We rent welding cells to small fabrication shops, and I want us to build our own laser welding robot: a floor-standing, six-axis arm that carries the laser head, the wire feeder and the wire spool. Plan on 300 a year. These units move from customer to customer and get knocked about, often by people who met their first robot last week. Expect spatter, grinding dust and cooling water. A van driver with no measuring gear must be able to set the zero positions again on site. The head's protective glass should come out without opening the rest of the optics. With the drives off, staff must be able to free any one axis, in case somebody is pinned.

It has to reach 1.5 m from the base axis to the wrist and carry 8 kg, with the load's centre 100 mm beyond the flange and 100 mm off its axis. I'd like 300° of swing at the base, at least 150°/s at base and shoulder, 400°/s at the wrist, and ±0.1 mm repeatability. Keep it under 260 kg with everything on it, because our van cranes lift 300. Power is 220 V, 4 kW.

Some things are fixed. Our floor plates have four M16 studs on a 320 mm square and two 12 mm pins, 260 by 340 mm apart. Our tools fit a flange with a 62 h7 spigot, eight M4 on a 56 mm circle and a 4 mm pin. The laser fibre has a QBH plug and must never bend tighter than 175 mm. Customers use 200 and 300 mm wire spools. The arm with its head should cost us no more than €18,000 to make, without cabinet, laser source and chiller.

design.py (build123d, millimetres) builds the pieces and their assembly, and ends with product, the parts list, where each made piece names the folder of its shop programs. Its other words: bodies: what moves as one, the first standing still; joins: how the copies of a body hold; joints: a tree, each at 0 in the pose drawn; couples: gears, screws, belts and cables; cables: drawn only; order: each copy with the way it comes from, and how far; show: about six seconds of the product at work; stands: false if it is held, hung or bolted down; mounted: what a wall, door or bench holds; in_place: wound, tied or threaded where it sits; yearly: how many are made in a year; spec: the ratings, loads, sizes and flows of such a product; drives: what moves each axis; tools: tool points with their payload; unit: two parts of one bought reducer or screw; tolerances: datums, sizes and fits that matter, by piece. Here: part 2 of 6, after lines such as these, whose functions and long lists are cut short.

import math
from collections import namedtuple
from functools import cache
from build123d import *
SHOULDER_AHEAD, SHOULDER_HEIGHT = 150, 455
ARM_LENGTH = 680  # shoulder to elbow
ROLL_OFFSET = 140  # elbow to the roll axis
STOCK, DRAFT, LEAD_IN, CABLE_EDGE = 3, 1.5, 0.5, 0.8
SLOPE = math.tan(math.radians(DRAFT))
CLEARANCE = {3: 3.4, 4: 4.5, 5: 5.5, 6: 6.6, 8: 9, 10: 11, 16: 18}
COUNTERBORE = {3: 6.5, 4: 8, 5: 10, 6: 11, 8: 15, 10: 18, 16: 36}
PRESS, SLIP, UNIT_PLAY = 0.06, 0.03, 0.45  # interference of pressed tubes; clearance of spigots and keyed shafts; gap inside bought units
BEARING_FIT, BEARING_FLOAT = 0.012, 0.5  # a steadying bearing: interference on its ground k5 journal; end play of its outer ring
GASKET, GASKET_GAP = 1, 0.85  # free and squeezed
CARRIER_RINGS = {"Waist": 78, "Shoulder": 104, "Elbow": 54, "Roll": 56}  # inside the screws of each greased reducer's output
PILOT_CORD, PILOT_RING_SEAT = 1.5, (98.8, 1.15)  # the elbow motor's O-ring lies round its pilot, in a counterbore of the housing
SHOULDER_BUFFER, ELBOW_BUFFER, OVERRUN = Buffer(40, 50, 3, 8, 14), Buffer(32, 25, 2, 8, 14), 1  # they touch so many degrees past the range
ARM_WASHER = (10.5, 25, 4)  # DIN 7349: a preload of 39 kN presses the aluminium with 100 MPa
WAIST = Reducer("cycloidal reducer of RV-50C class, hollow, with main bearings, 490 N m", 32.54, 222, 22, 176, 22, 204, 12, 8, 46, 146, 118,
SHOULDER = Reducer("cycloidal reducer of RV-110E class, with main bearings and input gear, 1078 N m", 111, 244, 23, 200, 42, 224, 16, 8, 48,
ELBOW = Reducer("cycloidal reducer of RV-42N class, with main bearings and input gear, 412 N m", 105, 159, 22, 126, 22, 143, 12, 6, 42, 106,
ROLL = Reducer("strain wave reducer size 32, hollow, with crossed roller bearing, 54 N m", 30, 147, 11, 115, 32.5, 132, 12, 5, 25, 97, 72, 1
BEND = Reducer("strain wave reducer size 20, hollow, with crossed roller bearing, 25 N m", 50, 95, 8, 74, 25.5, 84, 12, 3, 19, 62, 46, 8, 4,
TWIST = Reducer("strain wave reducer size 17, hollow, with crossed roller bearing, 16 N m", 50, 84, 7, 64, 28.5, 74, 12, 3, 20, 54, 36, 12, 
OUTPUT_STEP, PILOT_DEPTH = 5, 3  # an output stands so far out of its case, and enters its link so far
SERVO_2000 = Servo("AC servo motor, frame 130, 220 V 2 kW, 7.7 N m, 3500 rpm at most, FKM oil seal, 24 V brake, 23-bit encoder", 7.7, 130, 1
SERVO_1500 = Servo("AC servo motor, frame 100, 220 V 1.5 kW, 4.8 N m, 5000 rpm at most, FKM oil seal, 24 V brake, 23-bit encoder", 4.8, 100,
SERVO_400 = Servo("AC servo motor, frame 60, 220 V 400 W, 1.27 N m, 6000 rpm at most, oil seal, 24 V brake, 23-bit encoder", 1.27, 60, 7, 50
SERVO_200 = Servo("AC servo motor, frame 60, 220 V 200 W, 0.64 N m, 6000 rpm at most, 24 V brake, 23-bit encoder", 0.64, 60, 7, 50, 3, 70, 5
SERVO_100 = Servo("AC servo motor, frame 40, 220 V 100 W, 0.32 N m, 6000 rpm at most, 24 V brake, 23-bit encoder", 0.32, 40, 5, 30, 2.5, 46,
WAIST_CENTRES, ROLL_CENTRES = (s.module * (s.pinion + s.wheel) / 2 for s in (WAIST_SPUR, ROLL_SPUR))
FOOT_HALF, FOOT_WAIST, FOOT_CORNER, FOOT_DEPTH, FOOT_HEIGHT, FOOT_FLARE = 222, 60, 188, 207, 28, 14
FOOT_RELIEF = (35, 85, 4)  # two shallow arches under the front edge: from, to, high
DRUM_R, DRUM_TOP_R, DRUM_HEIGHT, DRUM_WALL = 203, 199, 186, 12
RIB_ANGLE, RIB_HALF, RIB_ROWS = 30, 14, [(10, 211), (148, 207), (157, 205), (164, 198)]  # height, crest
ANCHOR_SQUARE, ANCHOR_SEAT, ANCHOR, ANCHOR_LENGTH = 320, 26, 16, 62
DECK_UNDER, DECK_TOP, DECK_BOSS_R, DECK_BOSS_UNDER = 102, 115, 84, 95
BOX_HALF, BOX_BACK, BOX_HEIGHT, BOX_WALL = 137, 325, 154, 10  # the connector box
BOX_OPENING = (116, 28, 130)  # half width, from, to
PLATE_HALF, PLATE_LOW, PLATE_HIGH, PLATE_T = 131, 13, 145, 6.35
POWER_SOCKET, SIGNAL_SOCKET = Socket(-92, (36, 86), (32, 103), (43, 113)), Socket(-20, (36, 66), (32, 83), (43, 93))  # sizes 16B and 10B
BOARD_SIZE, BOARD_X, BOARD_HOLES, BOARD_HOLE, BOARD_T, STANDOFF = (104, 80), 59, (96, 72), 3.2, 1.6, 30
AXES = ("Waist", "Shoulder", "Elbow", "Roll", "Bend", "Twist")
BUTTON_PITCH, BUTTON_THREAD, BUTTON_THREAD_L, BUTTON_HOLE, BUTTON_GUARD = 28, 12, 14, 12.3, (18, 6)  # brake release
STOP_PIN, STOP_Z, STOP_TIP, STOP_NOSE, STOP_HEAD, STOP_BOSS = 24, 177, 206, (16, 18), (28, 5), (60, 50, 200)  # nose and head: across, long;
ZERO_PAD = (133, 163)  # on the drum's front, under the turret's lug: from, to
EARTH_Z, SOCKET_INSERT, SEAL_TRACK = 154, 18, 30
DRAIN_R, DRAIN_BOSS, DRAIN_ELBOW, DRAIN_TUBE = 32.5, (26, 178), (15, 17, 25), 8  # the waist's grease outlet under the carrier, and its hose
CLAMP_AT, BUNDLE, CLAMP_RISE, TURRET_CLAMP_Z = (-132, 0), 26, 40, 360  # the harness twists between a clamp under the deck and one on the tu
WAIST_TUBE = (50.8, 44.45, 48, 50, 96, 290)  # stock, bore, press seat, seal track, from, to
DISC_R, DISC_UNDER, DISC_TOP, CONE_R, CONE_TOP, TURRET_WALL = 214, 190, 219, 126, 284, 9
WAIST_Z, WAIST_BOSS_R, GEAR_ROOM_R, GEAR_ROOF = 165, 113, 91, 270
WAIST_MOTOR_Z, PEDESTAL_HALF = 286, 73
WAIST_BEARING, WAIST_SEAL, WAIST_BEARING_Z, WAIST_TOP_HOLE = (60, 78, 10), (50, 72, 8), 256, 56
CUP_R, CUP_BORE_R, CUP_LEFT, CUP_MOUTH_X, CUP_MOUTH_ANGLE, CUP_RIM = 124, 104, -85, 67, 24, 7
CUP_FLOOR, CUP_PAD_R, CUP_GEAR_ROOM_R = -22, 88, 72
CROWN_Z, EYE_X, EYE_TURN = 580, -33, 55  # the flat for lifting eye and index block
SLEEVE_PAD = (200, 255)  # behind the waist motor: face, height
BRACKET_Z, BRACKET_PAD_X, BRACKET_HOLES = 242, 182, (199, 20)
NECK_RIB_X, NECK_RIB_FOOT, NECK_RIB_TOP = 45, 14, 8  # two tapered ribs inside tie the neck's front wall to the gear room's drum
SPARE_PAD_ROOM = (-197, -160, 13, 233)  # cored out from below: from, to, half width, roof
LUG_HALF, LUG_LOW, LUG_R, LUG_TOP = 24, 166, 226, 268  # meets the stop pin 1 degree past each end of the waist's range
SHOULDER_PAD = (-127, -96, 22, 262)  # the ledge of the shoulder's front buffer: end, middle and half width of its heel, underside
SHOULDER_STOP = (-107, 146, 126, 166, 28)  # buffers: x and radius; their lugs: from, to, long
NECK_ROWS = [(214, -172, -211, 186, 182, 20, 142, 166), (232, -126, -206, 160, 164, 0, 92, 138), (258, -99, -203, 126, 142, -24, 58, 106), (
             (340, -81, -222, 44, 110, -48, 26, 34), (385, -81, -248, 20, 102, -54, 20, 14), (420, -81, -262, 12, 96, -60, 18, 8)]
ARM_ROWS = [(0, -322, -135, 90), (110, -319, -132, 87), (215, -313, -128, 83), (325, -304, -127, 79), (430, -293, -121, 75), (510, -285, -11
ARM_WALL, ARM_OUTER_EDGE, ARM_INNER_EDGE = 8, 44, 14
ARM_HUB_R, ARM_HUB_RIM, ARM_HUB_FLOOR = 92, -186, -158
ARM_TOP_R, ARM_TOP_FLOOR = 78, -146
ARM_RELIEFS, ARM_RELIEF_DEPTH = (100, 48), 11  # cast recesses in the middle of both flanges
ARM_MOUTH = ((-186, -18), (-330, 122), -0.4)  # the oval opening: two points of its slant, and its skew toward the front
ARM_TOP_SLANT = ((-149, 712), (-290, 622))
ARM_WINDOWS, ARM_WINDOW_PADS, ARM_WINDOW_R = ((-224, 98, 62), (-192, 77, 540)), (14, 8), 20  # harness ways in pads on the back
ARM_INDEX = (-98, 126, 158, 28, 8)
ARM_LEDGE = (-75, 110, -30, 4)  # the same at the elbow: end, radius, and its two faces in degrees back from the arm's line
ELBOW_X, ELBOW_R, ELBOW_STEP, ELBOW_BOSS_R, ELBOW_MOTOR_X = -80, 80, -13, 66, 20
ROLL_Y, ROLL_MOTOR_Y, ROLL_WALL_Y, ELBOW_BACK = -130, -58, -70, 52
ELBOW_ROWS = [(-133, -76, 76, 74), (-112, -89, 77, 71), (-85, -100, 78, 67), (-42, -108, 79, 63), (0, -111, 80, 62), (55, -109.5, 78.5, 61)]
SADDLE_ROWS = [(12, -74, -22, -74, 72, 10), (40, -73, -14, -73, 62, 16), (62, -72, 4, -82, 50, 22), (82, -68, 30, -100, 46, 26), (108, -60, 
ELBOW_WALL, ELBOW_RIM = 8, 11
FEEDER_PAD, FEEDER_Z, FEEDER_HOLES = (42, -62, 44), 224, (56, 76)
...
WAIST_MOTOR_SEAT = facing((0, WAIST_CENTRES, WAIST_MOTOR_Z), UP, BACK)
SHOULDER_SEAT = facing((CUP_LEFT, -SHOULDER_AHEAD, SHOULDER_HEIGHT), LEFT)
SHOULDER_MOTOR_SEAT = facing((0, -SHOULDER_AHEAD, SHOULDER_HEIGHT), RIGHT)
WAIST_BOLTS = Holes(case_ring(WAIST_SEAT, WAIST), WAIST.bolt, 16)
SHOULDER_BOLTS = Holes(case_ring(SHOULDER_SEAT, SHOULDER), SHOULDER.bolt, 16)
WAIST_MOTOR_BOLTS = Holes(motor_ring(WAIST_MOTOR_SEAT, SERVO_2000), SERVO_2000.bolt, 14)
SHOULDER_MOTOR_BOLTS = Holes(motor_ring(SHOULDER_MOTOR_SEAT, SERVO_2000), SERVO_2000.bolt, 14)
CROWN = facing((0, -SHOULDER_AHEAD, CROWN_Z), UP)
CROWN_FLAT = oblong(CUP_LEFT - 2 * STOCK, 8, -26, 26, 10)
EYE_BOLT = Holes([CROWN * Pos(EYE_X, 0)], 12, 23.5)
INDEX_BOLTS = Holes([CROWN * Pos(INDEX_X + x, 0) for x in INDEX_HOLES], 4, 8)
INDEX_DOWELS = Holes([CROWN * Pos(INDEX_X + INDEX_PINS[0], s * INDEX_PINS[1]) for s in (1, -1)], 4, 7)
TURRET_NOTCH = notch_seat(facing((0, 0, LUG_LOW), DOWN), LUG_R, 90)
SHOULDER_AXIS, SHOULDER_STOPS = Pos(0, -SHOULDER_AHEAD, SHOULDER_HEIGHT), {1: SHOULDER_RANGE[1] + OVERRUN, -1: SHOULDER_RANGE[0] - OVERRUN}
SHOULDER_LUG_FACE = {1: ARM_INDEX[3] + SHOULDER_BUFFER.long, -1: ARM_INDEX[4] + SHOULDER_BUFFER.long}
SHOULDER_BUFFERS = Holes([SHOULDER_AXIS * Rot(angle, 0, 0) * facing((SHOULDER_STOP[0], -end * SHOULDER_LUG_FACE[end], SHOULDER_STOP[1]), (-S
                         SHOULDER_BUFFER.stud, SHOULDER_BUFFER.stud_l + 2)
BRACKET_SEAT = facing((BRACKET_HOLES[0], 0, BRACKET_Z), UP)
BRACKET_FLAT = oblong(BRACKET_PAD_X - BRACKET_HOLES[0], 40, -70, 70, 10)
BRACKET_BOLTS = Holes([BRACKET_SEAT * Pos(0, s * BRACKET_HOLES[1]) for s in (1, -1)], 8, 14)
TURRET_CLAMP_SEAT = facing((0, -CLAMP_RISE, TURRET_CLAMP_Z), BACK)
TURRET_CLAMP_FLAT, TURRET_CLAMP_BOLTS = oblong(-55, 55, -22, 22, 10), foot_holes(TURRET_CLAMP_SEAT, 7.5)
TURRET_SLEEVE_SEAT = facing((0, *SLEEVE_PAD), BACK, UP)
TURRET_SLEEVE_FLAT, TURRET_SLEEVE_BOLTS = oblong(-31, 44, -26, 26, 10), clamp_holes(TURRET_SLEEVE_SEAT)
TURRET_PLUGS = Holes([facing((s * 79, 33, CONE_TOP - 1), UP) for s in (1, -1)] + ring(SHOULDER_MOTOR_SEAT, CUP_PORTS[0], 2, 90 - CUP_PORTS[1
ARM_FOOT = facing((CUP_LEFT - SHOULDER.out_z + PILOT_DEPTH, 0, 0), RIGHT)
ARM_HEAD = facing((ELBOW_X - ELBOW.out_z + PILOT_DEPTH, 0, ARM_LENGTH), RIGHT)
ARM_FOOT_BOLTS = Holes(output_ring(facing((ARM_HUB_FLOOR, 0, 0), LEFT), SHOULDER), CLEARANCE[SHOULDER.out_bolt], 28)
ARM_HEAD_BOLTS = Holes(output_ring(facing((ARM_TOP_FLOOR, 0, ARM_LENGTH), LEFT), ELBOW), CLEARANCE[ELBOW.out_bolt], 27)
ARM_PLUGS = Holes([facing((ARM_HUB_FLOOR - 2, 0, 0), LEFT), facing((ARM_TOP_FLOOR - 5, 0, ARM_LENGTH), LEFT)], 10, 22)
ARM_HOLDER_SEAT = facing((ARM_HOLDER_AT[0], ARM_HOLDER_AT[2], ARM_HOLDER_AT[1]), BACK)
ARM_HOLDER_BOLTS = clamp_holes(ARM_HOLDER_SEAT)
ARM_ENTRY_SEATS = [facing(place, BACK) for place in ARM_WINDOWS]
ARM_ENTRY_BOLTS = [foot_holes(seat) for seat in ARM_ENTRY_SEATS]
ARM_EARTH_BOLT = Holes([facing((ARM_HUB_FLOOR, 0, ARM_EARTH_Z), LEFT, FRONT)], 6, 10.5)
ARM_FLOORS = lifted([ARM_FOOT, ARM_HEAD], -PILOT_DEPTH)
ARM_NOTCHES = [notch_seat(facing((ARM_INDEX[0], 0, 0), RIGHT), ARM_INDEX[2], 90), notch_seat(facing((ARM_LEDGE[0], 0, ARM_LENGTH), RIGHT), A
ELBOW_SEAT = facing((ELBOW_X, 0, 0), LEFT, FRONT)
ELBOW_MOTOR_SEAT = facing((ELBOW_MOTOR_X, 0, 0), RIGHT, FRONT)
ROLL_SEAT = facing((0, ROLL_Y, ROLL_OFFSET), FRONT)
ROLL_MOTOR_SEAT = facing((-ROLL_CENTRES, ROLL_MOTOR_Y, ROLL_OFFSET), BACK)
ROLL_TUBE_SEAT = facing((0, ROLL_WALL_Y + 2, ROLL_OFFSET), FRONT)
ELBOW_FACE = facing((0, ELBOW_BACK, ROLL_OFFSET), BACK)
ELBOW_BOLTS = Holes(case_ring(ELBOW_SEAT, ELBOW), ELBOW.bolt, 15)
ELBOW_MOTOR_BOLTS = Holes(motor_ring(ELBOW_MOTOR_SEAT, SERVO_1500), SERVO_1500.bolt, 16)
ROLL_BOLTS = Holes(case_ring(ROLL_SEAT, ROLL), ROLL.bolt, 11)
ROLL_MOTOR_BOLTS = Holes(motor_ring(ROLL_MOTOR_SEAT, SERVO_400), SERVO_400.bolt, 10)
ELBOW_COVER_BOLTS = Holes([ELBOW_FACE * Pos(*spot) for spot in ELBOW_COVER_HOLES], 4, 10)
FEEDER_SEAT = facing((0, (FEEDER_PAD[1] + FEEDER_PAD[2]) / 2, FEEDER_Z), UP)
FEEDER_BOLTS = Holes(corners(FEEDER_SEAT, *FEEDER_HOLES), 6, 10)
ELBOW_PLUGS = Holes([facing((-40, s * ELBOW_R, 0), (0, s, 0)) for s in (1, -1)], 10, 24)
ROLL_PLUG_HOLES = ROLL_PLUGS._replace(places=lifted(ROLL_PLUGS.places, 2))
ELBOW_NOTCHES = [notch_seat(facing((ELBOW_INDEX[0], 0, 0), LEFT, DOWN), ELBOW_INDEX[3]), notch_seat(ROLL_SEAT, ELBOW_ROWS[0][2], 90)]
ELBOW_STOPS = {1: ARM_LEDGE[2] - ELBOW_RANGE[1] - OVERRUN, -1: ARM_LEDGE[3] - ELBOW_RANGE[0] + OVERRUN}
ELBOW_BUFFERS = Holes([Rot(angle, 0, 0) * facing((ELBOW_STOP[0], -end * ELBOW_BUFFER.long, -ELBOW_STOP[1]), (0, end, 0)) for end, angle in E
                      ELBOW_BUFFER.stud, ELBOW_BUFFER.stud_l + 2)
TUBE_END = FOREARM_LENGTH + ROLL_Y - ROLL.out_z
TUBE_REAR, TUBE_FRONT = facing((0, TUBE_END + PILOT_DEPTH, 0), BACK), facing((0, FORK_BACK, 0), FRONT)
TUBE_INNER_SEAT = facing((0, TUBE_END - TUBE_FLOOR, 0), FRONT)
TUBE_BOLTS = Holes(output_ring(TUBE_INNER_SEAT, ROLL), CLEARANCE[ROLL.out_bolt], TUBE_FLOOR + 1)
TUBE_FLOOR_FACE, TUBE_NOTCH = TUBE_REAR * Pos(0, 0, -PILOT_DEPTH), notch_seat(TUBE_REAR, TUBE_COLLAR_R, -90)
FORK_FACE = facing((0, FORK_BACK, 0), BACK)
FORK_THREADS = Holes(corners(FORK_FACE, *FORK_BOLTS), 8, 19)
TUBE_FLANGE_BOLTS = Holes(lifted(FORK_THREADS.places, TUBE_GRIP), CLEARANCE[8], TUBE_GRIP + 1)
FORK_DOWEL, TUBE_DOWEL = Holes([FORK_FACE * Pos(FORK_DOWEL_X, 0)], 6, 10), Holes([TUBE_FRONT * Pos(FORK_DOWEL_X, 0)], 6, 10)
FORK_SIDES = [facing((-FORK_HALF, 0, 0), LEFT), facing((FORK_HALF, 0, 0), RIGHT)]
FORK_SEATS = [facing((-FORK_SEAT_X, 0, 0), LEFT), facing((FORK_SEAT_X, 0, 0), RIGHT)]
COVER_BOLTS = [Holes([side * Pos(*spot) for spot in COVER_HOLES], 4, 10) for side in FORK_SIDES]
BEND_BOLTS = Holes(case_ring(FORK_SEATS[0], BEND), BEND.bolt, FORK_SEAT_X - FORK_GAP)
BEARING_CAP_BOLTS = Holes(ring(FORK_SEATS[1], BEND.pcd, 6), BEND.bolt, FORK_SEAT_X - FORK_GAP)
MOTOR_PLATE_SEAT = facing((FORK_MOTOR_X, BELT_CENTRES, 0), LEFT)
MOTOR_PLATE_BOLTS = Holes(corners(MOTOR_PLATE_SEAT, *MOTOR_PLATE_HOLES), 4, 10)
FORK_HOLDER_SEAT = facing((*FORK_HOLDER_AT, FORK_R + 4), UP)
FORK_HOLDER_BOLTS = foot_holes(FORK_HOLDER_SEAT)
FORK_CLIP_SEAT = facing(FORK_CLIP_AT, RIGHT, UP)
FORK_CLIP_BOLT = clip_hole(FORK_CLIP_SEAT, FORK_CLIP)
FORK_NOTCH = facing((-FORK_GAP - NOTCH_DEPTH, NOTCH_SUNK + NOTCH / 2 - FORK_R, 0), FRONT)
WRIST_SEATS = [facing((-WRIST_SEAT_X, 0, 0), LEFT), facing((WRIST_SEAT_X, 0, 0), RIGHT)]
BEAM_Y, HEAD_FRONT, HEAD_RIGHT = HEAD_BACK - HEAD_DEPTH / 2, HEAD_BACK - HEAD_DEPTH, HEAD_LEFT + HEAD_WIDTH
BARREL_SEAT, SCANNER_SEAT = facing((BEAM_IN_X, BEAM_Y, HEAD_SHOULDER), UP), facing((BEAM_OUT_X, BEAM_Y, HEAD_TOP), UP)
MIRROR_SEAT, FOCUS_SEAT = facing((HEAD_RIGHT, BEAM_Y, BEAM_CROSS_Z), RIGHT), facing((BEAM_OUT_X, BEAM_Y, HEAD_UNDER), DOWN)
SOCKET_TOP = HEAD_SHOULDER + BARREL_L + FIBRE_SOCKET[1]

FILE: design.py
HEAD_CLAMP_SEAT = facing((BEAM_IN_X, HEAD_BACK, SOCKET_TOP + LEAD_IN + HEAD_CLAMP.long / 2), FRONT)
HEAD_CLAMP_BOLTS = clamp_holes(HEAD_CLAMP_SEAT, HEAD_CLAMP, HEAD_PLATE_T)
MAST_WAYS = Holes([facing((BEAM_IN_X + s * QBH_NIPPLES[0], HEAD_BACK + HEAD_PLATE_T, HEAD_SHOULDER + BARREL_L + QBH_NIPPLES[1]), BACK) for s in (1, -1)], CLEARANCE[5], HEAD_PLATE_T)  # for the socket's water
DISPLAY_SEAT = facing((DISPLAY_AT[0], HEAD_FRONT, DISPLAY_AT[1]), FRONT)
SCANNER_BOLTS = Holes([SCANNER_SEAT * Pos(0, s * SCANNER[2]) for s in (1, -1)], 3, 8)
MIRROR_BOLTS = Holes([MIRROR_SEAT * Pos(s * 17, 0) for s in (1, -1)], 3, 8)
MIRROR_DOWEL = Holes([MIRROR_SEAT * Pos(*MIRROR_PIN_AT)], 3, 6)
CENTRING_THREADS = Holes(ring(Pos(0, 0, MIRROR_FLANGE[2] + MIRROR_STAGE[1]), 2 * CENTRING_AT, 4, 90)[:2], 3, 7)
DISPLAY_BOLTS = Holes([DISPLAY_SEAT * Pos(8, s * (DISPLAY_SIZE[1] / 2 - 6)) for s in (1, -1)], 3, 7)
FOCUS_THREADS = Holes(corners(FOCUS_SEAT, *FOCUS_HOLES), 4, 13)
FOCUS_BOLTS = Holes(lifted(FOCUS_THREADS.places, FOCUS_L), CLEARANCE[4], FOCUS_L + 1)
FOCUS_DOWELS = Holes([FOCUS_SEAT * Pos(0, s * FOCUS_HOLES[1] / 2) for s in (1, -1)], 4, 7)
DRAWER_SEAT = facing((BEAM_OUT_X + FOCUS_SIDE / 2, BEAM_Y, HEAD_UNDER - DRAWER_DROP), RIGHT)
DRAWER_BOLTS = Holes([DRAWER_SEAT * Pos(0, s * DRAWER_SCREWS / 2) for s in (1, -1)], 3, 6.5)
NOZZLE_SEAT = FOCUS_SEAT * Pos(0, 0, FOCUS_L)
FOCUS_Z = HEAD_UNDER - LENS_T / 2 - FOCAL_LENGTH
WATER_PORTS = Holes([facing((HEAD_RIGHT, BEAM_Y + s * WATER_Y, WATER_Z), RIGHT, UP) for s in (1, -1)], 5, 6)
WATER_PLUG = Holes([facing((WATER_X, HEAD_BACK, WATER_Z), BACK)], 5, 7)
WATER_WAYS = [(WATER_PORTS, HEAD_RIGHT - WATER_X + 2), (WATER_PLUG, HEAD_DEPTH / 2 + WATER_Y)]  # and how deep each is drilled
GAS_PORT = Holes([facing((BEAM_OUT_X - FOCUS_SIDE / 2, BEAM_Y, GAS_Z), LEFT)], 5, FOCUS_SIDE / 2)
HOLDER_BACK = BEAM_Y - FOCUS_SIDE / 2
HOLDER_THREADS = Holes([facing((HOLDER_X - 4.5, HOLDER_BACK, HOLDER_TOP - drop), FRONT) for drop in (14.5, 23.5)], 4, 7.5)
HOLDER_BOLTS = Holes(lifted(HOLDER_THREADS.places, HOLDER_SIZE[1]), CLEARANCE[4], HOLDER_SIZE[1] + 1)
GUIDE_HOLE = Holes([facing((GUIDE_AT[0], HOLDER_BACK - GUIDE_AT[1], HOLDER_TOP), UP)], GUIDE_BORE, HOLDER_SIZE[2] + 1)
AIR_SEAT = Pos(HOLDER_X, HOLDER_BACK - AIR_AT[0], AIR_AT[1]) * Rot(0, -AIR_SLANT, 0)
AIR_HOLE = Holes([AIR_SEAT * Pos(0, 0, 26)], AIR_D + 0.1, 52)
GUIDE_CLAMP = Holes([facing((HOLDER_X - HOLDER_SIZE[0] / 2, HOLDER_BACK - GUIDE_AT[1], HOLDER_TOP - 34), LEFT)], 4, GUIDE_AT[0] - HOLDER_X + HOLDER_SIZE[0] / 2)
FERRULE_CLAMP = Holes([facing((GUIDE_AT[0], HOLDER_BACK - HOLDER_SIZE[1], HOLDER_TOP - FERRULE_SINK / 3), FRONT)], 4, HOLDER_SIZE[1] - GUIDE_AT[1])
TO_THE_BEAM = Vector(BEAM_OUT_X - GUIDE_AT[0], FOCUS_SIDE / 2 + GUIDE_AT[1])
GUIDE_STRAIGHT = round(HOLDER_TOP - FERRULE_SINK - FOCUS_Z - GUIDE_RUN[0] * math.tan(math.radians(GUIDE_RUN[1] / 2))
                       - TO_THE_BEAM.length / math.tan(math.radians(GUIDE_RUN[1])), 1)  # the wire meets the beam at its focus
AIR_CLAMP = Holes([facing((HOLDER_X, HOLDER_BACK - HOLDER_SIZE[1], AIR_AT[1]), FRONT)], 4, HOLDER_SIZE[1] - AIR_AT[0])

# connector plate: u to the right, v downward, from the plate's middle
PLATE_SEAT = BOX_FACE * Pos(0, 0, GASKET_GAP)
PLATE_MID = BOX_FACE.position.Z
SOCKETS = {socket: Pos(socket.x, 0, PLATE_T) for socket in (POWER_SOCKET, SIGNAL_SOCKET)}
BOARD_SPOT = Pos(BOARD_X, 0) * Rot(180, 0, 0)
BUTTON_SPOTS = [Pos(BOARD_X + (k // 2 - 1) * BUTTON_PITCH, (k % 2 - 0.5) * BUTTON_PITCH, PLATE_T) for k in range(len(AXES))]
SOCKET_THREADS = Holes([place for socket, spot in SOCKETS.items() for place in corners(spot, *socket.holes)], 4, PLATE_T)
STANDOFF_THREADS = Holes(corners(BOARD_SPOT, *BOARD_HOLES), 3, PLATE_T)
PLATE_HOLES = [BOX_FACE.inverse() * place for place in PLATE_BOLTS.places]
MOTOR_PLATE_THREADS = Holes(motor_ring(Pos(0, 0, MOTOR_PLATE_T), SERVO_200), SERVO_200.bolt, MOTOR_PLATE_T)

# spool holder
SPOOL_SEAT = facing((SPOOL_X, 0, SPOOL_Z), RIGHT)
HUB_SEAT = SPOOL_SEAT * Pos(0, 0, SPOOL_DISC_T)
SPOOL_HOLES = ring(SPOOL_SEAT, SPOOL_PCD, 3, 90)
CONDUIT_THREAD = Holes([facing((GUIDE_X, GUIDE_Y, GUIDE_TOP + BRACKET_T / 2), UP)], 12, BRACKET_T)
WIRE_SLOT_SEAT = facing((0, SPOOL_COVER_R - 16, 0), BACK, LEFT)
WIRE_SLOT_OUTLINE = oblong(-WIRE_SLOT[0] / 2, WIRE_SLOT[0] / 2, -2 * WIRE_SLOT[2], WIRE_SLOT[1], WIRE_SLOT[2])


# ================================================================ castings: the outside with its stock, the cored room, then the machining
# The pattern shop rounds the remaining sharp inside corners to R 3, and the A356 castings are bought in as T6
def foot_outline():
    right = [(FOOT_CORNER, -FOOT_DEPTH, 22), (FOOT_HALF, -FOOT_WAIST, 150), (FOOT_HALF, FOOT_WAIST, 150), (FOOT_CORNER, FOOT_DEPTH, 22)]
    return right + [(-x, -y, r) for x, y, r in right]


def rib_section(z, crest):
    """A rib's section at a height; its flanks run out into the drum."""
    flank = [(crest - 19, 2.4 * RIB_HALF), (crest - 8, RIB_HALF, 12), (crest, RIB_HALF / 2, 6)]
    return at_z(z, [(p[0], -p[1], *p[2:]) for p in flank] + flank[::-1])


@cache
def base_outside():
    rim, pad = DRUM_TOP_R - DRUM_WALL, CARRIER_Z + PILOT_DEPTH + STOCK
    boss, boss_l, boss_top = STOP_BOSS
    with BuildPart() as base:
        turned([(0, -STOCK), (DRUM_R + 60, -STOCK), (DRUM_R + 60, FOOT_HEIGHT), (DRUM_R - 0.5, FOOT_HEIGHT, FOOT_FLARE), (DRUM_TOP_R, DRUM_HEIGHT, 2), (0, DRUM_HEIGHT)])
        extrude(at_z(-STOCK, foot_outline()), DRUM_HEIGHT + 10, dir=UP, taper=1, mode=Mode.INTERSECT)
        with BuildPart(mode=Mode.PRIVATE) as rib:
            loft([rib_section(*row) for row in RIB_ROWS], ruled=True)
        for turn in (RIB_ANGLE - 90, -RIB_ANGLE - 90, RIB_ANGLE + 90, 90 - RIB_ANGLE):
            add(Rot(0, 0, turn) * rib.part)
        with BuildPart() as box:
            extrude(at_z(-STOCK, oblong(-BOX_HALF - 3, BOX_HALF + 3, DRUM_R - 70, BOX_BACK + 2 * STOCK - 0.2)), BOX_HEIGHT + STOCK, dir=UP, taper=1)
            fillet(box.edges().filter_by(Axis.Y).group_by(Axis.Z)[-1], 10)
        turned([(0, DRUM_HEIGHT + 1), (rim + 1.5, DRUM_HEIGHT + 1), (rim, DRUM_HEIGHT - 2), (rim - 2, DECK_TOP, 8), (DECK_BOSS_R + 2, DECK_TOP, 4), (DECK_BOSS_R, pad), (0, pad)], mode=Mode.SUBTRACT)
        extrude(at_z(BOX_HEIGHT - 1, oblong(-boss / 2 - 1, boss / 2 + 1, BOX_BACK - boss_l - 1, BOX_BACK + STOCK, 2)), boss_top - BOX_HEIGHT + 1, dir=UP, taper=1)
        extrude(at_z(ZERO_PAD[0], oblong(-LUG_HALF - 0.5, LUG_HALF + 0.5, -LUG_R - 0.5, 6 - DRUM_TOP_R, 3)), ZERO_PAD[1] - ZERO_PAD[0], dir=UP, taper=1)
    return base.part


@cache
def base_room():
    half, low, high = BOX_OPENING
    inner = DRUM_R - DRUM_WALL
    with BuildPart() as room:
        turned([(0, -8), (inner, -8), (inner - 2, DECK_UNDER, 8), (DECK_BOSS_R + 4, DECK_UNDER, 4), (DECK_BOSS_R - 2, DECK_BOSS_UNDER, 4),
                (WAIST_TUBE[2] / 2 - STOCK, DECK_BOSS_UNDER), (WAIST_TUBE[2] / 2 - STOCK, CARRIER_Z + 10), (0, CARRIER_Z + 10)])
        for turn in (30, 150, 210, 270, 330):  # ribs under the deck
            extrude(Rot(0, 0, turn) * at_y(-5, [(DECK_BOSS_R - 6, DECK_UNDER + 2), (DECK_BOSS_R - 6, DECK_BOSS_UNDER - 1), (inner + 2, 45), (inner + 2, DECK_UNDER + 2)]), 10, dir=Rot(0, 0, turn).y_axis.direction, mode=Mode.SUBTRACT)
        rod(DRAIN_OUTLET.places, DRAIN_BOSS[0], -DRAIN_OUTLET.depth, 0, Mode.SUBTRACT)
        extrude(at_y(inner - 60, oblong(-half, half, 12, DECK_UNDER - 2, 10)), 90, dir=BACK)
        extrude(at_y(DRUM_R + 2, oblong(BOX_WALL - BOX_HALF, BOX_HALF - BOX_WALL, BOX_WALL, BOX_HEIGHT - BOX_WALL - 3, 10)), BOX_BACK - DRUM_R - 17, dir=BACK)
        extrude(at_y(BOX_BACK - 20, oblong(-half, half, low, high, 8)), 35, dir=BACK)
        for side in (1, -1):
            extrude(at_y(-FOOT_DEPTH - 5, oblong(*sorted(side * x for x in FOOT_RELIEF[:2]), -8, FOOT_RELIEF[2], 3)), 50, dir=BACK)
    return room.part


def make_base():
    with BuildPart() as base:
        add(base_outside())
        add(base_room(), mode=Mode.SUBTRACT)
        cleared_outline(BASE_UNDER, square(BOX_BACK + 20))
        cleared_outline(BOX_FACE, square(BOX_HALF + 20), 12)
        bored(STOP_SEAT, STOP_PIN, STOP_BOSS[1] + 2)
        zero_notch(BASE_NOTCH)
        cleared([BASE_PAD], 2 * DECK_BOSS_R + 4)
        bored(BASE_PAD, WAIST.out_d, PILOT_DEPTH)
        bored(BASE_FLOOR, WAIST_TUBE[2], 30)
        face_groove(CARRIER_RINGS["Waist"], BASE_FLOOR)
        cleared(ANCHORS.places, COUNTERBORE[ANCHOR], 20)
        cleared(CARRIER_BOLTS.places, COUNTERBORE[WAIST.out_bolt])
        cleared(EARTH_LEAD_BOLTS.places, 18)
        cleared_outline(EARTH_FLAT_SEAT, EARTH_FLAT, DRUM_HEIGHT - EARTH_Z + 14)
        for holes in (ANCHORS, CARRIER_BOLTS, EARTH_BOLT, DRAIN_PORT, DRAIN_OUTLET, STOP_CLAMP._replace(depth=STOP_CLAMP.depth + 2)):
            drilled(holes)
        blind(BASE_DOWELS)
        for holes in (PLATE_BOLTS, EARTH_LEAD_BOLTS, CLAMP_BOLTS):
            tapped(holes)
    return base.part


def neck_section(row, wall=0):
    z, left, front, right_front, right_back, back, left_corner, right_corner = row
    left, front, back = left + wall, front + wall, back - wall
    return at_z(z - wall * (z < CONE_TOP), [(left, front + 4, left_corner - wall), (-2, front), (right_front - wall, front + 3, max(right_corner - wall, 2)), (right_back - wall, back - 3, 24 - wall), (0, back),
                                            (left, back - 2, 14 - wall)])


def tapering_along_x(start, end, y, z0, z1, half, radius):
    """A pad that grows out of the parting toward its end."""
    shrink = abs(end - start) * SLOPE
    loft([at_x(start, oblong(y - half - shrink, y + half + shrink, z0 - shrink, z1 + shrink, radius)), at_x(end, oblong(y - half, y + half, z0, z1, radius))])


def shoulder_lug(end, x):
    """The section at x of the lug that carries a shoulder buffer; it grows toward the parting."""
    buffer_x, _, low, high, long = SHOULDER_STOP
    grown = (x - buffer_x) * SLOPE
    face, back = -end * (SHOULDER_LUG_FACE[end] - grown), -end * (SHOULDER_LUG_FACE[end] + long + grown)
    if end < 0:
        return SHOULDER_AXIS * at_x(x, swung(SHOULDER_STOPS[end], (face, low - grown), (back, low - 8 - grown), (back, high - 14 + grown), (face, high + grown)))
    _, middle, half, under = SHOULDER_PAD
    heel, top, bottom = SHOULDER_AHEAD + middle + half + grown, grown - CUP_R - 12, under - SHOULDER_HEIGHT - grown
    inner, outer = swung(SHOULDER_STOPS[end], (face, low - grown), (face, high + grown))
    return SHOULDER_AXIS * at_x(x, [inner, outer, (outer[0] + 4, bottom), (heel, bottom), (heel, top), (inner[0] + 10, top)])

@cache
def turret_outside():
    mouth = facing((CUP_MOUTH_X, -SHOULDER_AHEAD, SHOULDER_HEIGHT), (math.cos(math.radians(CUP_MOUTH_ANGLE)), -math.sin(math.radians(CUP_MOUTH_ANGLE)), 0), UP)
    pad_x, pad_y, _, pad_z = SHOULDER_PAD
    with BuildPart() as cup:
        turned([(0, CUP_LEFT - STOCK), (CUP_R - 1.6, CUP_LEFT - STOCK), (CUP_R, 0), (CUP_R - 2.5, 135), (0, 135)], SHOULDER_MOTOR_SEAT)
        split(bisect_by=Plane(mouth), keep=Keep.BOTTOM)
        fillet(cup.faces().filter_by(Plane(mouth))[0].edges(), 2 * CUP_RIM)
    with BuildPart() as turret:
        turned([(0, WAIST_Z - STOCK), (WAIST_BOSS_R, WAIST_Z - STOCK), (WAIST_BOSS_R, DISC_UNDER), (DISC_R, DISC_UNDER), (DISC_R, DISC_TOP - 2, 4),
                (DISC_R - 10, DISC_TOP + 3, 12), (CONE_R - 8, CONE_TOP + 6), (0, CONE_TOP + 6)])
        extrude(at_y(-DISC_R, [(0, CONE_TOP), (DISC_R, CONE_TOP - DISC_R * SLOPE), (DISC_R, CONE_TOP + 10), (-DISC_R, CONE_TOP + 10), (-DISC_R, CONE_TOP - DISC_R * SLOPE)]),
                2 * DISC_R, dir=BACK, mode=Mode.SUBTRACT)
        loft([neck_section(row) for row in NECK_ROWS])
        add(cup.part)
        for side in (1, -1):  # pedestal of the waist motor and pads of the sleeve's and the harness's clamps
            tapering_along_x(0, side * (SLEEVE_CLAMP.long / 2 + 1), SLEEVE_PAD[0] + STOCK - 14, SLEEVE_PAD[1] - 32, SLEEVE_PAD[1] + 29, 14, 3)
            tapering_along_x(0, side * PEDESTAL_HALF, WAIST_CENTRES, DISC_TOP - 8, WAIST_MOTOR_Z + STOCK, PEDESTAL_HALF, 8)
            tapering_along_x(0, side * 39, STOCK - CLAMP_RISE - 10, TURRET_CLAMP_Z - 10, TURRET_CLAMP_Z + 10, 10, 2)
        tapering_along_x(0, CUP_LEFT - STOCK, -SHOULDER_AHEAD, CROWN_Z - 20, CROWN_Z + 2, 18, 4)
        tapering_along_x(100, DISC_R - 3, 0, DISC_TOP - 8, BRACKET_Z + STOCK, 32, 5)
        tapering_along_x(-100, 6 - DISC_R, 0, DISC_TOP - 8, BRACKET_Z + 2, 24, 8)  # spare pad, opposite the spool's
        for end, start in ((1, -20), (-1, 0)):
            loft([shoulder_lug(end, x) for x in (start, pad_x)], ruled=True)
        loft([SHOULDER_AXIS * Rot(SHOULDER_STOPS[-1], 0, 0) * at_x(x, oblong(SHOULDER_LUG_FACE[-1] + inset + 2, SHOULDER_LUG_FACE[-1] + SHOULDER_STOP[4] - inset - 2, 86, 130)) for x, inset in ((0, -1), (CUP_LEFT, 1))])  # root of the rear lug
        loft([at_x(x, oblong(pad_y - half, pad_y + half, DISC_TOP - half, top, 3)) for x, half, top in ((-60, 8, pad_z + 20), (pad_x + 3, 6, pad_z + 4), (-182, 5, DISC_TOP + 4))], ruled=True)  # gusset
        with BuildPart() as lug:  # the waist's stop lug
            turned([(DRUM_R, LUG_LOW), (LUG_R, LUG_LOW), (LUG_R, LUG_TOP, 12), (DRUM_R - 8, LUG_TOP + 24), (DRUM_R - 8, DISC_TOP), (DRUM_R, DISC_UNDER + 2)])
            extrude(at_y(0, ridged(-LUG_HALF, LUG_HALF, LUG_LOW, CUP_R + DISC_TOP, 3)), LUG_R + 5, dir=FRONT, mode=Mode.INTERSECT)
    return turret.part


@cache
def turret_room():
    wall, pocket_r = TURRET_WALL, SERVO_2000.pilot / 2 - STOCK
    pad_from, pad_to, pad_half, pad_roof = SPARE_PAD_ROOM
    with BuildPart() as room:
        # under the cone and up the neck
        turned([(GEAR_ROOM_R + wall, DISC_UNDER + 12, 4), (WAIST_BOSS_R + 1, DISC_UNDER + 1), (WAIST_BOSS_R + 1, DISC_UNDER - 10), (DISC_R - 13, DISC_UNDER - 10), (DISC_R - 13, DISC_TOP - 7, 6),
                (CONE_R - 2, CONE_TOP - 13, 6), (GEAR_ROOM_R + wall, CONE_TOP - 13, 6)])
        with BuildPart() as neck:
            loft([neck_section(row, wall) for row in NECK_ROWS[:-1]])
            rod([GROUND], 2 * (GEAR_ROOM_R + wall) + 2, DISC_UNDER, CONE_TOP, Mode.SUBTRACT)
            rod([SHOULDER_MOTOR_SEAT], 2 * CUP_R - 6, -100, 140, Mode.SUBTRACT)
        extrude(at_z(DISC_UNDER + 14, oblong(-64, 64, 40, WAIST_CENTRES + 64, 12)), 90, dir=UP, mode=Mode.SUBTRACT)
        for place in BRACKET_BOLTS.places:
            rod([place], 22, -26, 0, Mode.SUBTRACT)
        extrude(at_z(DISC_UNDER, oblong(pad_from, pad_to, -pad_half, pad_half, 5)), pad_roof - DISC_UNDER, dir=UP)
        for x in (NECK_RIB_X, -NECK_RIB_X):  # ribs of the neck
            extrude(at_y(wall - GEAR_ROOM_R, [(x - NECK_RIB_FOOT / 2, DISC_UNDER - 10), (x + NECK_RIB_FOOT / 2, DISC_UNDER - 10), (x + NECK_RIB_TOP / 2, CONE_TOP), (x - NECK_RIB_TOP / 2, CONE_TOP)]),
                    DISC_R, dir=FRONT, mode=Mode.SUBTRACT)
        # gear room of the waist
        turned([(0, WAIST_Z - 10), (WAIST.body / 2 - STOCK, WAIST_Z - 10), (WAIST.body / 2 - STOCK, WAIST_Z + WAIST.depth + 1), (GEAR_ROOM_R, WAIST_Z + WAIST.depth + 8),
                (GEAR_ROOM_R, GEAR_ROOF, 6), (50, GEAR_ROOF, 4), (48, WAIST_BEARING_Z), (WAIST_SEAL[1] / 2 - STOCK, WAIST_BEARING_Z), (WAIST_SEAL[1] / 2 - STOCK, WAIST_BEARING_Z + 15),
                (WAIST_TOP_HOLE / 2, WAIST_BEARING_Z + 15), (WAIST_TOP_HOLE / 2, CONE_TOP + 8), (0, CONE_TOP + 8)])
        turned([(0, -70), (pocket_r + 2, -70, 8), (pocket_r + 2, -10), (pocket_r, -7), (pocket_r, 12), (0, 12)], WAIST_MOTOR_SEAT)
        rod(WAIST_MOTOR_BOLTS.places[1:3], 16, -24, 0, Mode.SUBTRACT)  # keeps these threads blind
        # gear room and motor recess of the shoulder
        floor = CUP_LEFT + SHOULDER.depth + 2
        turned([(0, CUP_LEFT - 10), (SHOULDER.body / 2 - STOCK, CUP_LEFT - 10), (SHOULDER.body / 2 - STOCK, floor), (CUP_GEAR_ROOM_R + 10, floor, 4), (CUP_GEAR_ROOM_R, CUP_FLOOR, 4), (pocket_r, CUP_FLOOR, 4),
                (pocket_r, STOCK), (CUP_PAD_R, STOCK), (CUP_PAD_R + 2, CUP_FLOOR - 4, 5), (CUP_BORE_R, CUP_FLOOR - 4, 5), (CUP_BORE_R, 140), (0, 140)], SHOULDER_MOTOR_SEAT)
    return room.part


def make_turret():
    bearing = facing((0, 0, WAIST_BEARING_Z), DOWN)
    with BuildPart() as turret:
        add(turret_outside())
        add(turret_room(), mode=Mode.SUBTRACT)
        cleared([WAIST_SEAT], 2 * WAIST_BOSS_R + 8)
        bored(WAIST_SEAT, WAIST.body, WAIST.depth + 6)
        bored(bearing, WAIST_BEARING[1], WAIST_BEARING[2] + BEARING_FLOAT, 0.3)
        rod([bearing], WAIST_SEAL[1], -WAIST_BEARING[2] - BEARING_FLOAT - WAIST_SEAL[2], 0, Mode.SUBTRACT)
        cleared([SHOULDER_SEAT], 2 * CUP_R + 2)
        bored(SHOULDER_SEAT, SHOULDER.body, SHOULDER.depth + 1)
        cleared([SHOULDER_MOTOR_SEAT], 2 * CUP_PAD_R + 4)
        cleared_outline(WAIST_MOTOR_SEAT, square(PEDESTAL_HALF + 5))
        bored(WAIST_MOTOR_SEAT, SERVO_2000.pilot, 10)
        bored(SHOULDER_MOTOR_SEAT, SERVO_2000.pilot, 1 - CUP_FLOOR)
        cleared_outline(CROWN, CROWN_FLAT)
        cleared_outline(BRACKET_SEAT, BRACKET_FLAT, 10)
        cleared_outline(TURRET_CLAMP_SEAT, TURRET_CLAMP_FLAT)
        cleared_outline(TURRET_SLEEVE_SEAT, TURRET_SLEEVE_FLAT, 20)
        for holes in (WAIST_BOLTS, SHOULDER_BOLTS, WAIST_MOTOR_BOLTS, SHOULDER_MOTOR_BOLTS, EYE_BOLT, INDEX_BOLTS, BRACKET_BOLTS, TURRET_CLAMP_BOLTS, TURRET_SLEEVE_BOLTS, SHOULDER_BUFFERS):
            tapped(holes)
        blind(INDEX_DOWELS)
        zero_notch(TURRET_NOTCH)
        drilled(TURRET_PLUGS)
    return turret.part


def arm_section(z, outer, inner, half, wall=0):
    return at_z(z, [(outer + 7, -half, ARM_OUTER_EDGE - wall), (inner - 2, -half, ARM_INNER_EDGE - wall), (inner, 0, 80), (inner - 2, half, ARM_INNER_EDGE - wall), (outer + 7, half, ARM_OUTER_EDGE - wall), (outer, 0, 80)])


@cache
def arm_outside():
    foot, head = facing((0, 0, 0), RIGHT), facing((0, 0, ARM_LENGTH), RIGHT)
    (rim, rim_z), (mouth_x, mouth_z), skew = ARM_MOUTH
    (top_x, top_z), (slant_x, slant_z) = ARM_TOP_SLANT
    lug_end, lug_from, lug_to, lug_front, lug_back = ARM_INDEX
    ledge_end, ledge_r, ledge_front, ledge_back = ARM_LEDGE
    ledge = [*swung(ledge_front, (0, -ELBOW_R), (0, -ELBOW_STOP[2])), (-0.35 * ledge_r, 1.5 - ledge_r), (0, -ledge_r), *swung(ledge_back, (0, -ledge_r), (0, -ELBOW_R)), (0, 25 - ELBOW_R)]
    with BuildPart() as arm:
        for rows in (ARM_ROWS[:-2], ARM_ROWS[-3:]):
            loft([arm_section(*row) for row in rows])
        turned([(0, -270), (ARM_HUB_R - 6, -270), (ARM_HUB_R, rim - 4), (ARM_HUB_R, ARM_FOOT.position.X + STOCK), (0, ARM_FOOT.position.X + STOCK)], foot)
        extrude(Pos(0, 0, -120 * skew) * at_y(-120, [(rim, rim_z), (mouth_x, mouth_z), (mouth_x, -220), (rim, -220)]), 240 * math.hypot(1, skew), dir=(0, 1, skew), mode=Mode.SUBTRACT)
        extrude(at_y(-100, [(top_x, top_z), (top_x, 780), (slant_x, 780), (slant_x, slant_z)]), 200, dir=BACK, mode=Mode.SUBTRACT)
        with BuildPart():  # the ledge that meets the elbow's buffers
            extrude(Pos(0, 0, ARM_LENGTH) * at_x(-116, ledge), 50, dir=RIGHT)
            extrude(at_z(ARM_LENGTH, ridged(-130, ledge_end, -80, 80, 0, "v")), 120, dir=DOWN, mode=Mode.INTERSECT)
        rod([ARM_HEAD], ELBOW.od + 8, STOCK, 50, Mode.SUBTRACT)  # room for the elbow reducer's flange
        rod([head], 2 * ARM_TOP_R, top_x, ARM_HEAD.position.X + STOCK)
        for face in (-lug_front, lug_back):
            shrink = abs(face) * SLOPE
            loft([at_y(0, oblong(-140, lug_end, lug_from, lug_to, 3)), at_y(face, oblong(-140, lug_end - shrink, lug_from + shrink, lug_to - shrink, 3))])
        extrude(ARM_HOLDER_SEAT * Pos(0, 0, -10) * outline(clamp_outline(SLEEVE_CLAMP, 4)), 10, dir=BACK, taper=10)
        for seat, high in zip(ARM_ENTRY_SEATS, ARM_WINDOW_PADS):
            extrude(seat * Pos(0, 0, -high) * outline(oblong(-41, 41, -26, 26, 23)), high, dir=BACK, taper=10)
    return arm.part


@cache
def arm_room():
    with BuildPart() as room:
        inner = {0: ARM_HUB_FLOOR - 4, 1: ARM_HUB_FLOOR + 4, 6: -134, 7: ARM_TOP_FLOOR - 3, 8: ARM_TOP_FLOOR - 6}  # the hubs' walls are thicker
        loft([arm_section(z + 2 * (k == 8), outer + ARM_WALL + 5 * (k < 2), inner.get(k, side - ARM_WALL - 1), half - ARM_WALL, ARM_WALL) for k, (z, outer, side, half) in enumerate(ARM_ROWS)], ruled=True)
        turned([(0, -275), (ARM_HUB_R - 16, -275), (ARM_HUB_R - ARM_WALL, ARM_HUB_RIM - 4), (ARM_HUB_R - ARM_WALL, ARM_HUB_FLOOR - 2, 6), (0, ARM_HUB_FLOOR - 2)], facing((0, 0, 0), RIGHT))
        rod(ARM_ENTRY_SEATS, 2 * ARM_WINDOW_R, -30, 10)
        rod(ARM_HOLDER_BOLTS.places, 16, -19, 0, Mode.SUBTRACT)
        rod(ARM_ENTRY_BOLTS[0].places + ARM_ENTRY_BOLTS[1].places, 14, -16, 0, Mode.SUBTRACT)
        for flange, across in zip((ARM_FOOT, ARM_HEAD), ARM_RELIEFS):
            turned([(0, -ARM_RELIEF_DEPTH), (across / 2 - 3, -ARM_RELIEF_DEPTH, 4), (across / 2, 2 * STOCK), (0, 2 * STOCK)], flange)
    return room.part


def make_lower_arm():
    with BuildPart() as arm:
        add(arm_outside())
        add(arm_room(), mode=Mode.SUBTRACT)
        cleared([ARM_FOOT], 2 * ARM_HUB_R + 20, 5)
        bored(ARM_FOOT, SHOULDER.out_d, PILOT_DEPTH)
        cleared([ARM_HEAD], ELBOW.od + 6)
        bored(ARM_HEAD, ELBOW.out_d, PILOT_DEPTH)
        for holes in (ARM_FOOT_BOLTS, ARM_HEAD_BOLTS):
            cleared(holes.places, ARM_WASHER[1] + 1, 170)
            drilled(holes)
        for notch in ARM_NOTCHES:
            zero_notch(notch)
        for floor, axis in zip(ARM_FLOORS, ("Shoulder", "Elbow")):
            face_groove(CARRIER_RINGS[axis], floor)
        drilled(ARM_PLUGS)
        cleared(ARM_EARTH_BOLT.places, COUNTERBORE[SHOULDER.out_bolt])
        for holes in (ARM_HOLDER_BOLTS, *ARM_ENTRY_BOLTS, ARM_EARTH_BOLT):
            tapped(holes)
    return arm.part


def elbow_outline(row, wall=0):
    """The roll housing's section about the roll axis, with the roll motor's bulge on the left."""
    _, left, half, corner = row
    return oblong(left + wall, half - wall, wall - half, half - wall, corner - wall)


def elbow_section(row, wall=0, y=None):
    return Pos(0, 0, ROLL_OFFSET) * at_y(row[0] if y is None else y, elbow_outline(row, wall))


@cache
def elbow_outside():
    half, front, back = FEEDER_PAD
    (lug_from, lug_to, lug_half, lug_r), (*_, stop_r, stop_end, stop_root), long = ELBOW_INDEX, ELBOW_STOP, ELBOW_BUFFER.long
    with BuildPart() as elbow:
        loft([elbow_section(row) for row in ELBOW_ROWS[:-1]])
        loft([elbow_section(row) for row in ELBOW_ROWS[-2:]])
        turned([(0, ELBOW_X - STOCK), (ELBOW_R - 1, ELBOW_X - STOCK), (ELBOW_R - 1, ELBOW_STEP - 2, 6), (ELBOW_BOSS_R, ELBOW_STEP + 3, 4), (ELBOW_BOSS_R, ELBOW_MOTOR_X + STOCK), (0, ELBOW_MOTOR_X + STOCK)], facing((0, 0, 0), RIGHT))
        loft([at_z(z, ridged(*sizes, "v")) for z, *sizes in SADDLE_ROWS])
        for end in (front, back):
            grown = abs(end) * SLOPE
            loft([at_y(0, oblong(-half - 2, half + 2, FEEDER_Z - 30, FEEDER_Z + STOCK + 1, 4)), at_y(end, oblong(grown - half - 2, half + 2 - grown, FEEDER_Z - 29, FEEDER_Z + STOCK + 1 - grown, 4))])
        for end in (lug_half, -lug_half):  # index lug
            loft([at_y(0, oblong(lug_from, lug_to, -lug_r, 4 - ELBOW_R, 2)), at_y(end, oblong(lug_from + 1, lug_to - 1, 1 - lug_r, 3 - ELBOW_R, 2))])
        with BuildPart():  # lugs of the two buffers: the front one leans on the roll housing, the rear one has a wide root
            extrude(at_x(stop_end - 5, [*swung(ELBOW_STOPS[1], (-long, 10 - ELBOW_R), (-long, -stop_r), (-long - 26, 6 - stop_r)), (0, 92), (0, 46)]), 90, dir=RIGHT)
            extrude(at_x(stop_end - 5, [*swung(ELBOW_STOPS[-1], (long, 10 - ELBOW_R), (long, -stop_r), (long + 22, 4 - stop_r)), (0, 61), (0, 29)]), 90, dir=RIGHT)
            tip, left = ELBOW_STOP[0] + ELBOW_BUFFER.d / 2, stop_end - stop_r * SLOPE
            extrude(at_z(0, [(stop_end, -stop_r), (tip, -stop_r), (tip + 12, -ELBOW_R), (tip + 15, 0), (stop_root + 2, 0), (stop_root, ELBOW_R - 6), (tip, stop_r), (stop_end, stop_r), (left, 0)]),
                    stop_r, dir=UP, mode=Mode.INTERSECT)
            rod([ELBOW_SEAT], ELBOW.od - 2 * STOCK, 0, 30, Mode.SUBTRACT)
    return elbow.part


@cache
def elbow_room():
    gear_r, pilot_r = ELBOW.body / 2 - STOCK, SERVO_1500.pilot / 2 - STOCK
    with BuildPart() as room:
        loft([elbow_section(ELBOW_ROWS[3], ELBOW_WALL, ROLL_MOTOR_Y + 2), elbow_section(ELBOW_ROWS[4], ELBOW_WALL + 1), elbow_section(ELBOW_ROWS[5], ELBOW_RIM, ELBOW_BACK - 18),
              elbow_section(ELBOW_ROWS[5], ELBOW_RIM, ELBOW_BACK + 10)], ruled=True)
        loft([elbow_section(ELBOW_ROWS[1], ELBOW_WALL + 2, ROLL_Y + 24), elbow_section(ELBOW_ROWS[2], ELBOW_WALL + 1, -94), elbow_section(ELBOW_ROWS[2], ELBOW_WALL, ROLL_WALL_Y)], ruled=True)
        rod(FEEDER_BOLTS.places, 15, -17, 0, Mode.SUBTRACT)
        rod([ELBOW_SEAT], ELBOW.od + 5 + 2 * ELBOW_WALL, -ELBOW.depth, 40, Mode.SUBTRACT)
        rod([ELBOW_MOTOR_SEAT], 2 * ELBOW_BOSS_R + 3 + 2 * ELBOW_WALL, -ELBOW_WALL, 40, Mode.SUBTRACT)  # keeps the wall behind the motor's spot face
        rod([ROLL_SEAT], ROLL.body - 2 * STOCK, -30, 10)
        rod([ROLL_TUBE_SEAT], ROLL_TUBE[2] - 2 * STOCK, -16, 6)
        rod([ROLL_MOTOR_SEAT], SERVO_400.pilot - 2 * STOCK, -16, 6)
        turned([(0, ELBOW_X - 10), (gear_r, ELBOW_X - 10), (gear_r, ELBOW_STEP - 12, 8), (pilot_r + 4, ELBOW_STEP + 8, 8), (pilot_r + 4, ELBOW_MOTOR_X - 8), (pilot_r, ELBOW_MOTOR_X - 5),
                (pilot_r, ELBOW_MOTOR_X + 10), (0, ELBOW_MOTOR_X + 10)], facing((0, 0, 0), RIGHT))
    return room.part


def make_elbow_housing():
    with BuildPart() as elbow:
        add(elbow_outside())
        add(elbow_room(), mode=Mode.SUBTRACT)
        cleared([ELBOW_SEAT], ELBOW.od + 5, 25)
        bored(ELBOW_SEAT, ELBOW.body, ELBOW.depth + 1)
        cleared([ELBOW_MOTOR_SEAT], 2 * ELBOW_BOSS_R + 3, 30)
        rod([ELBOW_MOTOR_SEAT], PILOT_RING_SEAT[0], -PILOT_RING_SEAT[1], 0, Mode.SUBTRACT)
        bored(ELBOW_MOTOR_SEAT * Pos(0, 0, -PILOT_RING_SEAT[1]), SERVO_1500.pilot, 8, 0.3)
        cleared([ROLL_SEAT], 170)
        bored(ROLL_SEAT, ROLL.body, ROLL.depth + 1)
        cleared([ROLL_TUBE_SEAT], ROLL_TUBE[2] + 8)
        bored(ROLL_TUBE_SEAT, ROLL_TUBE[2], 16)
        cleared_outline(ELBOW_FACE, elbow_outline(ELBOW_ROWS[-1], -1.5))
        cleared_outline(ROLL_MOTOR_SEAT, square(SERVO_400.frame / 2 + 2, 10))
        rod([ROLL_MOTOR_SEAT], SERVO_400.pilot, -16, 0, Mode.SUBTRACT)
        cleared_outline(FEEDER_SEAT, square(70))
        for holes in (ELBOW_BOLTS, ELBOW_MOTOR_BOLTS, ROLL_BOLTS, ELBOW_COVER_BOLTS, FEEDER_BOLTS, ELBOW_BUFFERS):
            tapped(holes)
        for holes in (ROLL_MOTOR_BOLTS._replace(depth=14), ELBOW_PLUGS, ROLL_PLUG_HOLES):
            drilled(holes)
        for notch in ELBOW_NOTCHES:
            zero_notch(notch)
    return elbow.part


def tube_section(row, wall=0):
    y, half, high, corner = row
    return at_y(y, ridged(wall - half, half - wall, wall - high, high - wall, corner - wall, "v"))


@cache
def tube_outside():
    front, (_, half, high, corner) = TUBE_ROWS[0][0], FORK_NECK_ROWS[-1]
    with BuildPart() as tube:
        loft([tube_section(row) for row in TUBE_ROWS])
        with BuildPart():  # the flange, whose screws lie beside the tube
            extrude(tube_section((front, half, high - 1, corner)), TUBE_GRIP + 10, dir=BACK)
            extrude(at_x(-half - 5, ridged(front - 10, FORK_BACK + TUBE_GRIP + STOCK, -high, high, 0, "v")), 2 * half + 10, dir=RIGHT, mode=Mode.INTERSECT)
        turned([(0, -26), (TUBE_COLLAR_R - 12, -26), (TUBE_COLLAR_R, -16, 4), (TUBE_COLLAR_R, STOCK), (0, STOCK)], TUBE_REAR)
        rod([TUBE_FRONT], FORK_PILOT + 2 * STOCK, 0, FORK_PILOT_H + STOCK)
    return tube.part


@cache
def tube_room():
    mouth, floor = FORK_PILOT / 2 - 6, TUBE_END - TUBE_FLOOR - 2
    with BuildPart() as room:
        loft([tube_section(row) for row in ((FORK_BACK + 12, 61, 50.5, 48), (290, 60, 50.5, 48), (350, 57, 50.5, 47))] + [tube_section(row, TUBE_WALL) for row in (TUBE_ROWS[3], (floor, *TUBE_ROWS[4][1:]))])
        rod([TUBE_FRONT], 2 * mouth, -20, 15)
        rod([TUBE_REAR], TUBE_WAY, -24, 10)
    return room.part


def make_forearm_tube():
    with BuildPart() as tube:
        add(tube_outside())
        add(tube_room(), mode=Mode.SUBTRACT)
        cleared([TUBE_REAR], 2 * TUBE_COLLAR_R + 8)
        bored(TUBE_REAR, ROLL.out_d, PILOT_DEPTH)
        bored(TUBE_FLOOR_FACE, ROLL_SEAL[1], ROLL_SEAL[2] + ROLL_SEAL_SUNK)
        face_groove(CARRIER_RINGS["Roll"], TUBE_FLOOR_FACE)
        zero_notch(TUBE_NOTCH)
        turned([((FORK_PILOT - SLIP) / 2, 0), (120, 0), (120, 10), (0, 10), (0, FORK_PILOT_H), (FORK_PILOT / 2 - LEAD_IN, FORK_PILOT_H), ((FORK_PILOT - SLIP) / 2, FORK_PILOT_H - LEAD_IN)], TUBE_FRONT, Mode.SUBTRACT)
        cleared([TUBE_INNER_SEAT], TUBE_SEAT)
        cleared(TUBE_FLANGE_BOLTS.places, TUBE_SPOT_FACE, 200)
        for holes in (TUBE_BOLTS, TUBE_FLANGE_BOLTS):
            drilled(holes)
        blind(TUBE_DOWEL)
    return tube.part


def prong_outline(inset=0, rake=1):
    """The fork from the side, in (y, z)."""
    r, back, corner = FORK_R - inset, COVER_BACK - rake * inset, COVER_CORNER - inset
    return [(-r, -r, r), (back, -r, corner), (back, r, corner), (-r, r, r)]


def gap_outline(grown=0):
    """The gap between the prongs, in (x, y)."""
    half = FORK_GAP + grown
    return [(-half, -80), (half, -80), (half, FORK_CROTCH + grown, CROTCH_R + grown), (-half, FORK_CROTCH + grown, CROTCH_R + grown)]


@cache
def fork_outside():
    with BuildPart() as fork:
        extrude(at_x(-FORK_HALF - STOCK, prong_outline()), 2 * (FORK_HALF + STOCK), dir=RIGHT)
        loft([at_z(z, gap_outline(abs(z) * SLOPE / 1.5)) for z in (-70, 0, 70)], ruled=True, mode=Mode.SUBTRACT)
        fillet(edges_where(fork, lambda p: abs(p.X) < FORK_GAP + 3 and p.Y < FORK_CROTCH + 3 and math.hypot(min(p.Y, 0), p.Z) > FORK_R - 0.01), 4)
        loft([tube_section(row) for row in FORK_NECK_ROWS])
        extrude(FORK_HOLDER_SEAT * Pos(0, 0, -10) * outline(oblong(-39, 39, -13, 13, 6)), 10, dir=UP, taper=10)
    return fork.part

@cache
def fork_room():
    start, end, half = FORK_MOTOR_WINDOW
    with BuildPart() as room:
        extrude(at_x(-FORK_HALF - 10, prong_outline(FORK_WALL)), 2 * FORK_HALF + 20, dir=RIGHT)
        extrude(at_z(-70, gap_outline(FORK_SEAT_X - FORK_GAP + 2)), 140, dir=UP, mode=Mode.SUBTRACT)
        with BuildPart(mode=Mode.SUBTRACT):  # the wall that carries the bend motor
            extrude(at_x(FORK_MOTOR_X - 2, oblong(FORK_CROTCH - 20, FORK_BACK, -FORK_R, FORK_R)), 2 - FORK_MOTOR_X - FORK_SEAT_X - 4, dir=RIGHT)
            extrude(at_x(-FORK_HALF, oblong(start, end, -half, half, 6)), FORK_HALF, dir=RIGHT, mode=Mode.SUBTRACT)
        rod(FORK_HOLDER_BOLTS.places, 14, -17, 0, Mode.SUBTRACT)
        extrude(FORK_CLIP_SEAT * outline(oblong(6, FORK_R - FORK_CLIP_AT[2], -6.5, 6.5, 5)), 16, dir=LEFT, mode=Mode.SUBTRACT)  # post of the cable clip
        rod([facing((0, 0, 0), RIGHT)], BEND.body - 2 * STOCK, -FORK_HALF, FORK_HALF)
        turned([(0, -60), (FORK_PILOT / 2 - 1, -60), (FORK_PILOT / 2 - 1, -12), (FORK_PILOT / 2 - STOCK, -8), (FORK_PILOT / 2 - STOCK, 10), (0, 10)], FORK_FACE)
    return room.part


def motor_plate_pocket():
    long, high = MOTOR_PLATE
    return oblong(-long / 2 - 6, long / 2 + 6, -high / 2 - 2, high / 2 + 2, 10)


def make_fork():
    with BuildPart() as fork:
        add(fork_outside())
        add(fork_room(), mode=Mode.SUBTRACT)
        for side, seat, covers in zip(FORK_SIDES, FORK_SEATS, COVER_BOLTS):
            cleared_outline(side, square(320))
            cleared([seat], BEND.od + 3)
            bored(seat, BEND.body, FORK_SEAT_X - FORK_GAP + 2)
            tapped(covers)
        cleared_outline(FORK_FACE, square(120))
        bored(FORK_FACE, FORK_PILOT, FORK_PILOT_H + 2)
        cleared_outline(MOTOR_PLATE_SEAT, motor_plate_pocket())
        for holes in (FORK_THREADS, FORK_HOLDER_BOLTS, FORK_CLIP_BOLT):
            tapped(holes)
        for holes in (BEND_BOLTS, BEARING_CAP_BOLTS, MOTOR_PLATE_BOLTS):
            drilled(holes._replace(depth=holes.depth + 4))
        blind(FORK_DOWEL)
        zero_notch(FORK_NOTCH)
    return fork.part


def wrist_outline(inset):
    depth, top = WRIST_DEPTH - inset, WRIST_TOP + STOCK - inset
    return [(-depth, top, WRIST_EDGE), (-depth, -30, 200), (3 - depth, inset - 64, 6), (depth - 3, inset - 64, 6), (depth, -30, 200), (depth, top, WRIST_EDGE)]


@cache
def wrist_outside():
    with BuildPart() as wrist:
        for side in (1, -1):
            loft([at_x(side * x, wrist_outline(inset)) for x, inset in ((0, 0), (16, 0.5), (28, 1.6), (37, 4), (WRIST_HALF + 2, 8.5))])
        tapering_along_x(-10, -WRIST_HALF - 1.5, 5 - WRIST_DEPTH, -ZERO_BOSS / 2, ZERO_BOSS / 2, 3.5, 2)
        turned([(0, WRIST_NOSE_Z - STOCK), (TWIST.od / 2 - 0.5, WRIST_NOSE_Z - STOCK), (TWIST.od / 2 - 0.5, -58, 6), (TWIST.od / 2 - 6, -40), (0, -40)])
    return wrist.part


@cache
def wrist_room():
    half, depth = WRIST_ROOM
    bore_r, under = TWIST.body / 2 - STOCK, TWIST_MOTOR_Z - WRIST_SHELF
    with BuildPart() as room:
        extrude(at_x(-half, oblong(2 - depth, depth - 2, TWIST_MOTOR_Z + 2, WRIST_ROOF, 10)), 2 * half, dir=RIGHT)
        extrude(at_z(30, square(WRIST_OPENING - 2, 7)), WRIST_TOP - 20, dir=UP)
        turned([(0, WRIST_NOSE_Z - 10), (bore_r, WRIST_NOSE_Z - 10), (bore_r, under, 4), (SERVO_100.pilot / 2 - STOCK, under), (SERVO_100.pilot / 2 - STOCK, 0), (0, 0)])
        rod([WRIST_SEATS[0]], BEND.shaft + 4, -15, 10)
        rod([WRIST_SEATS[1]], WRIST_SIDE_HOLE - 2 * STOCK - 2, -15, 10)
    return room.part
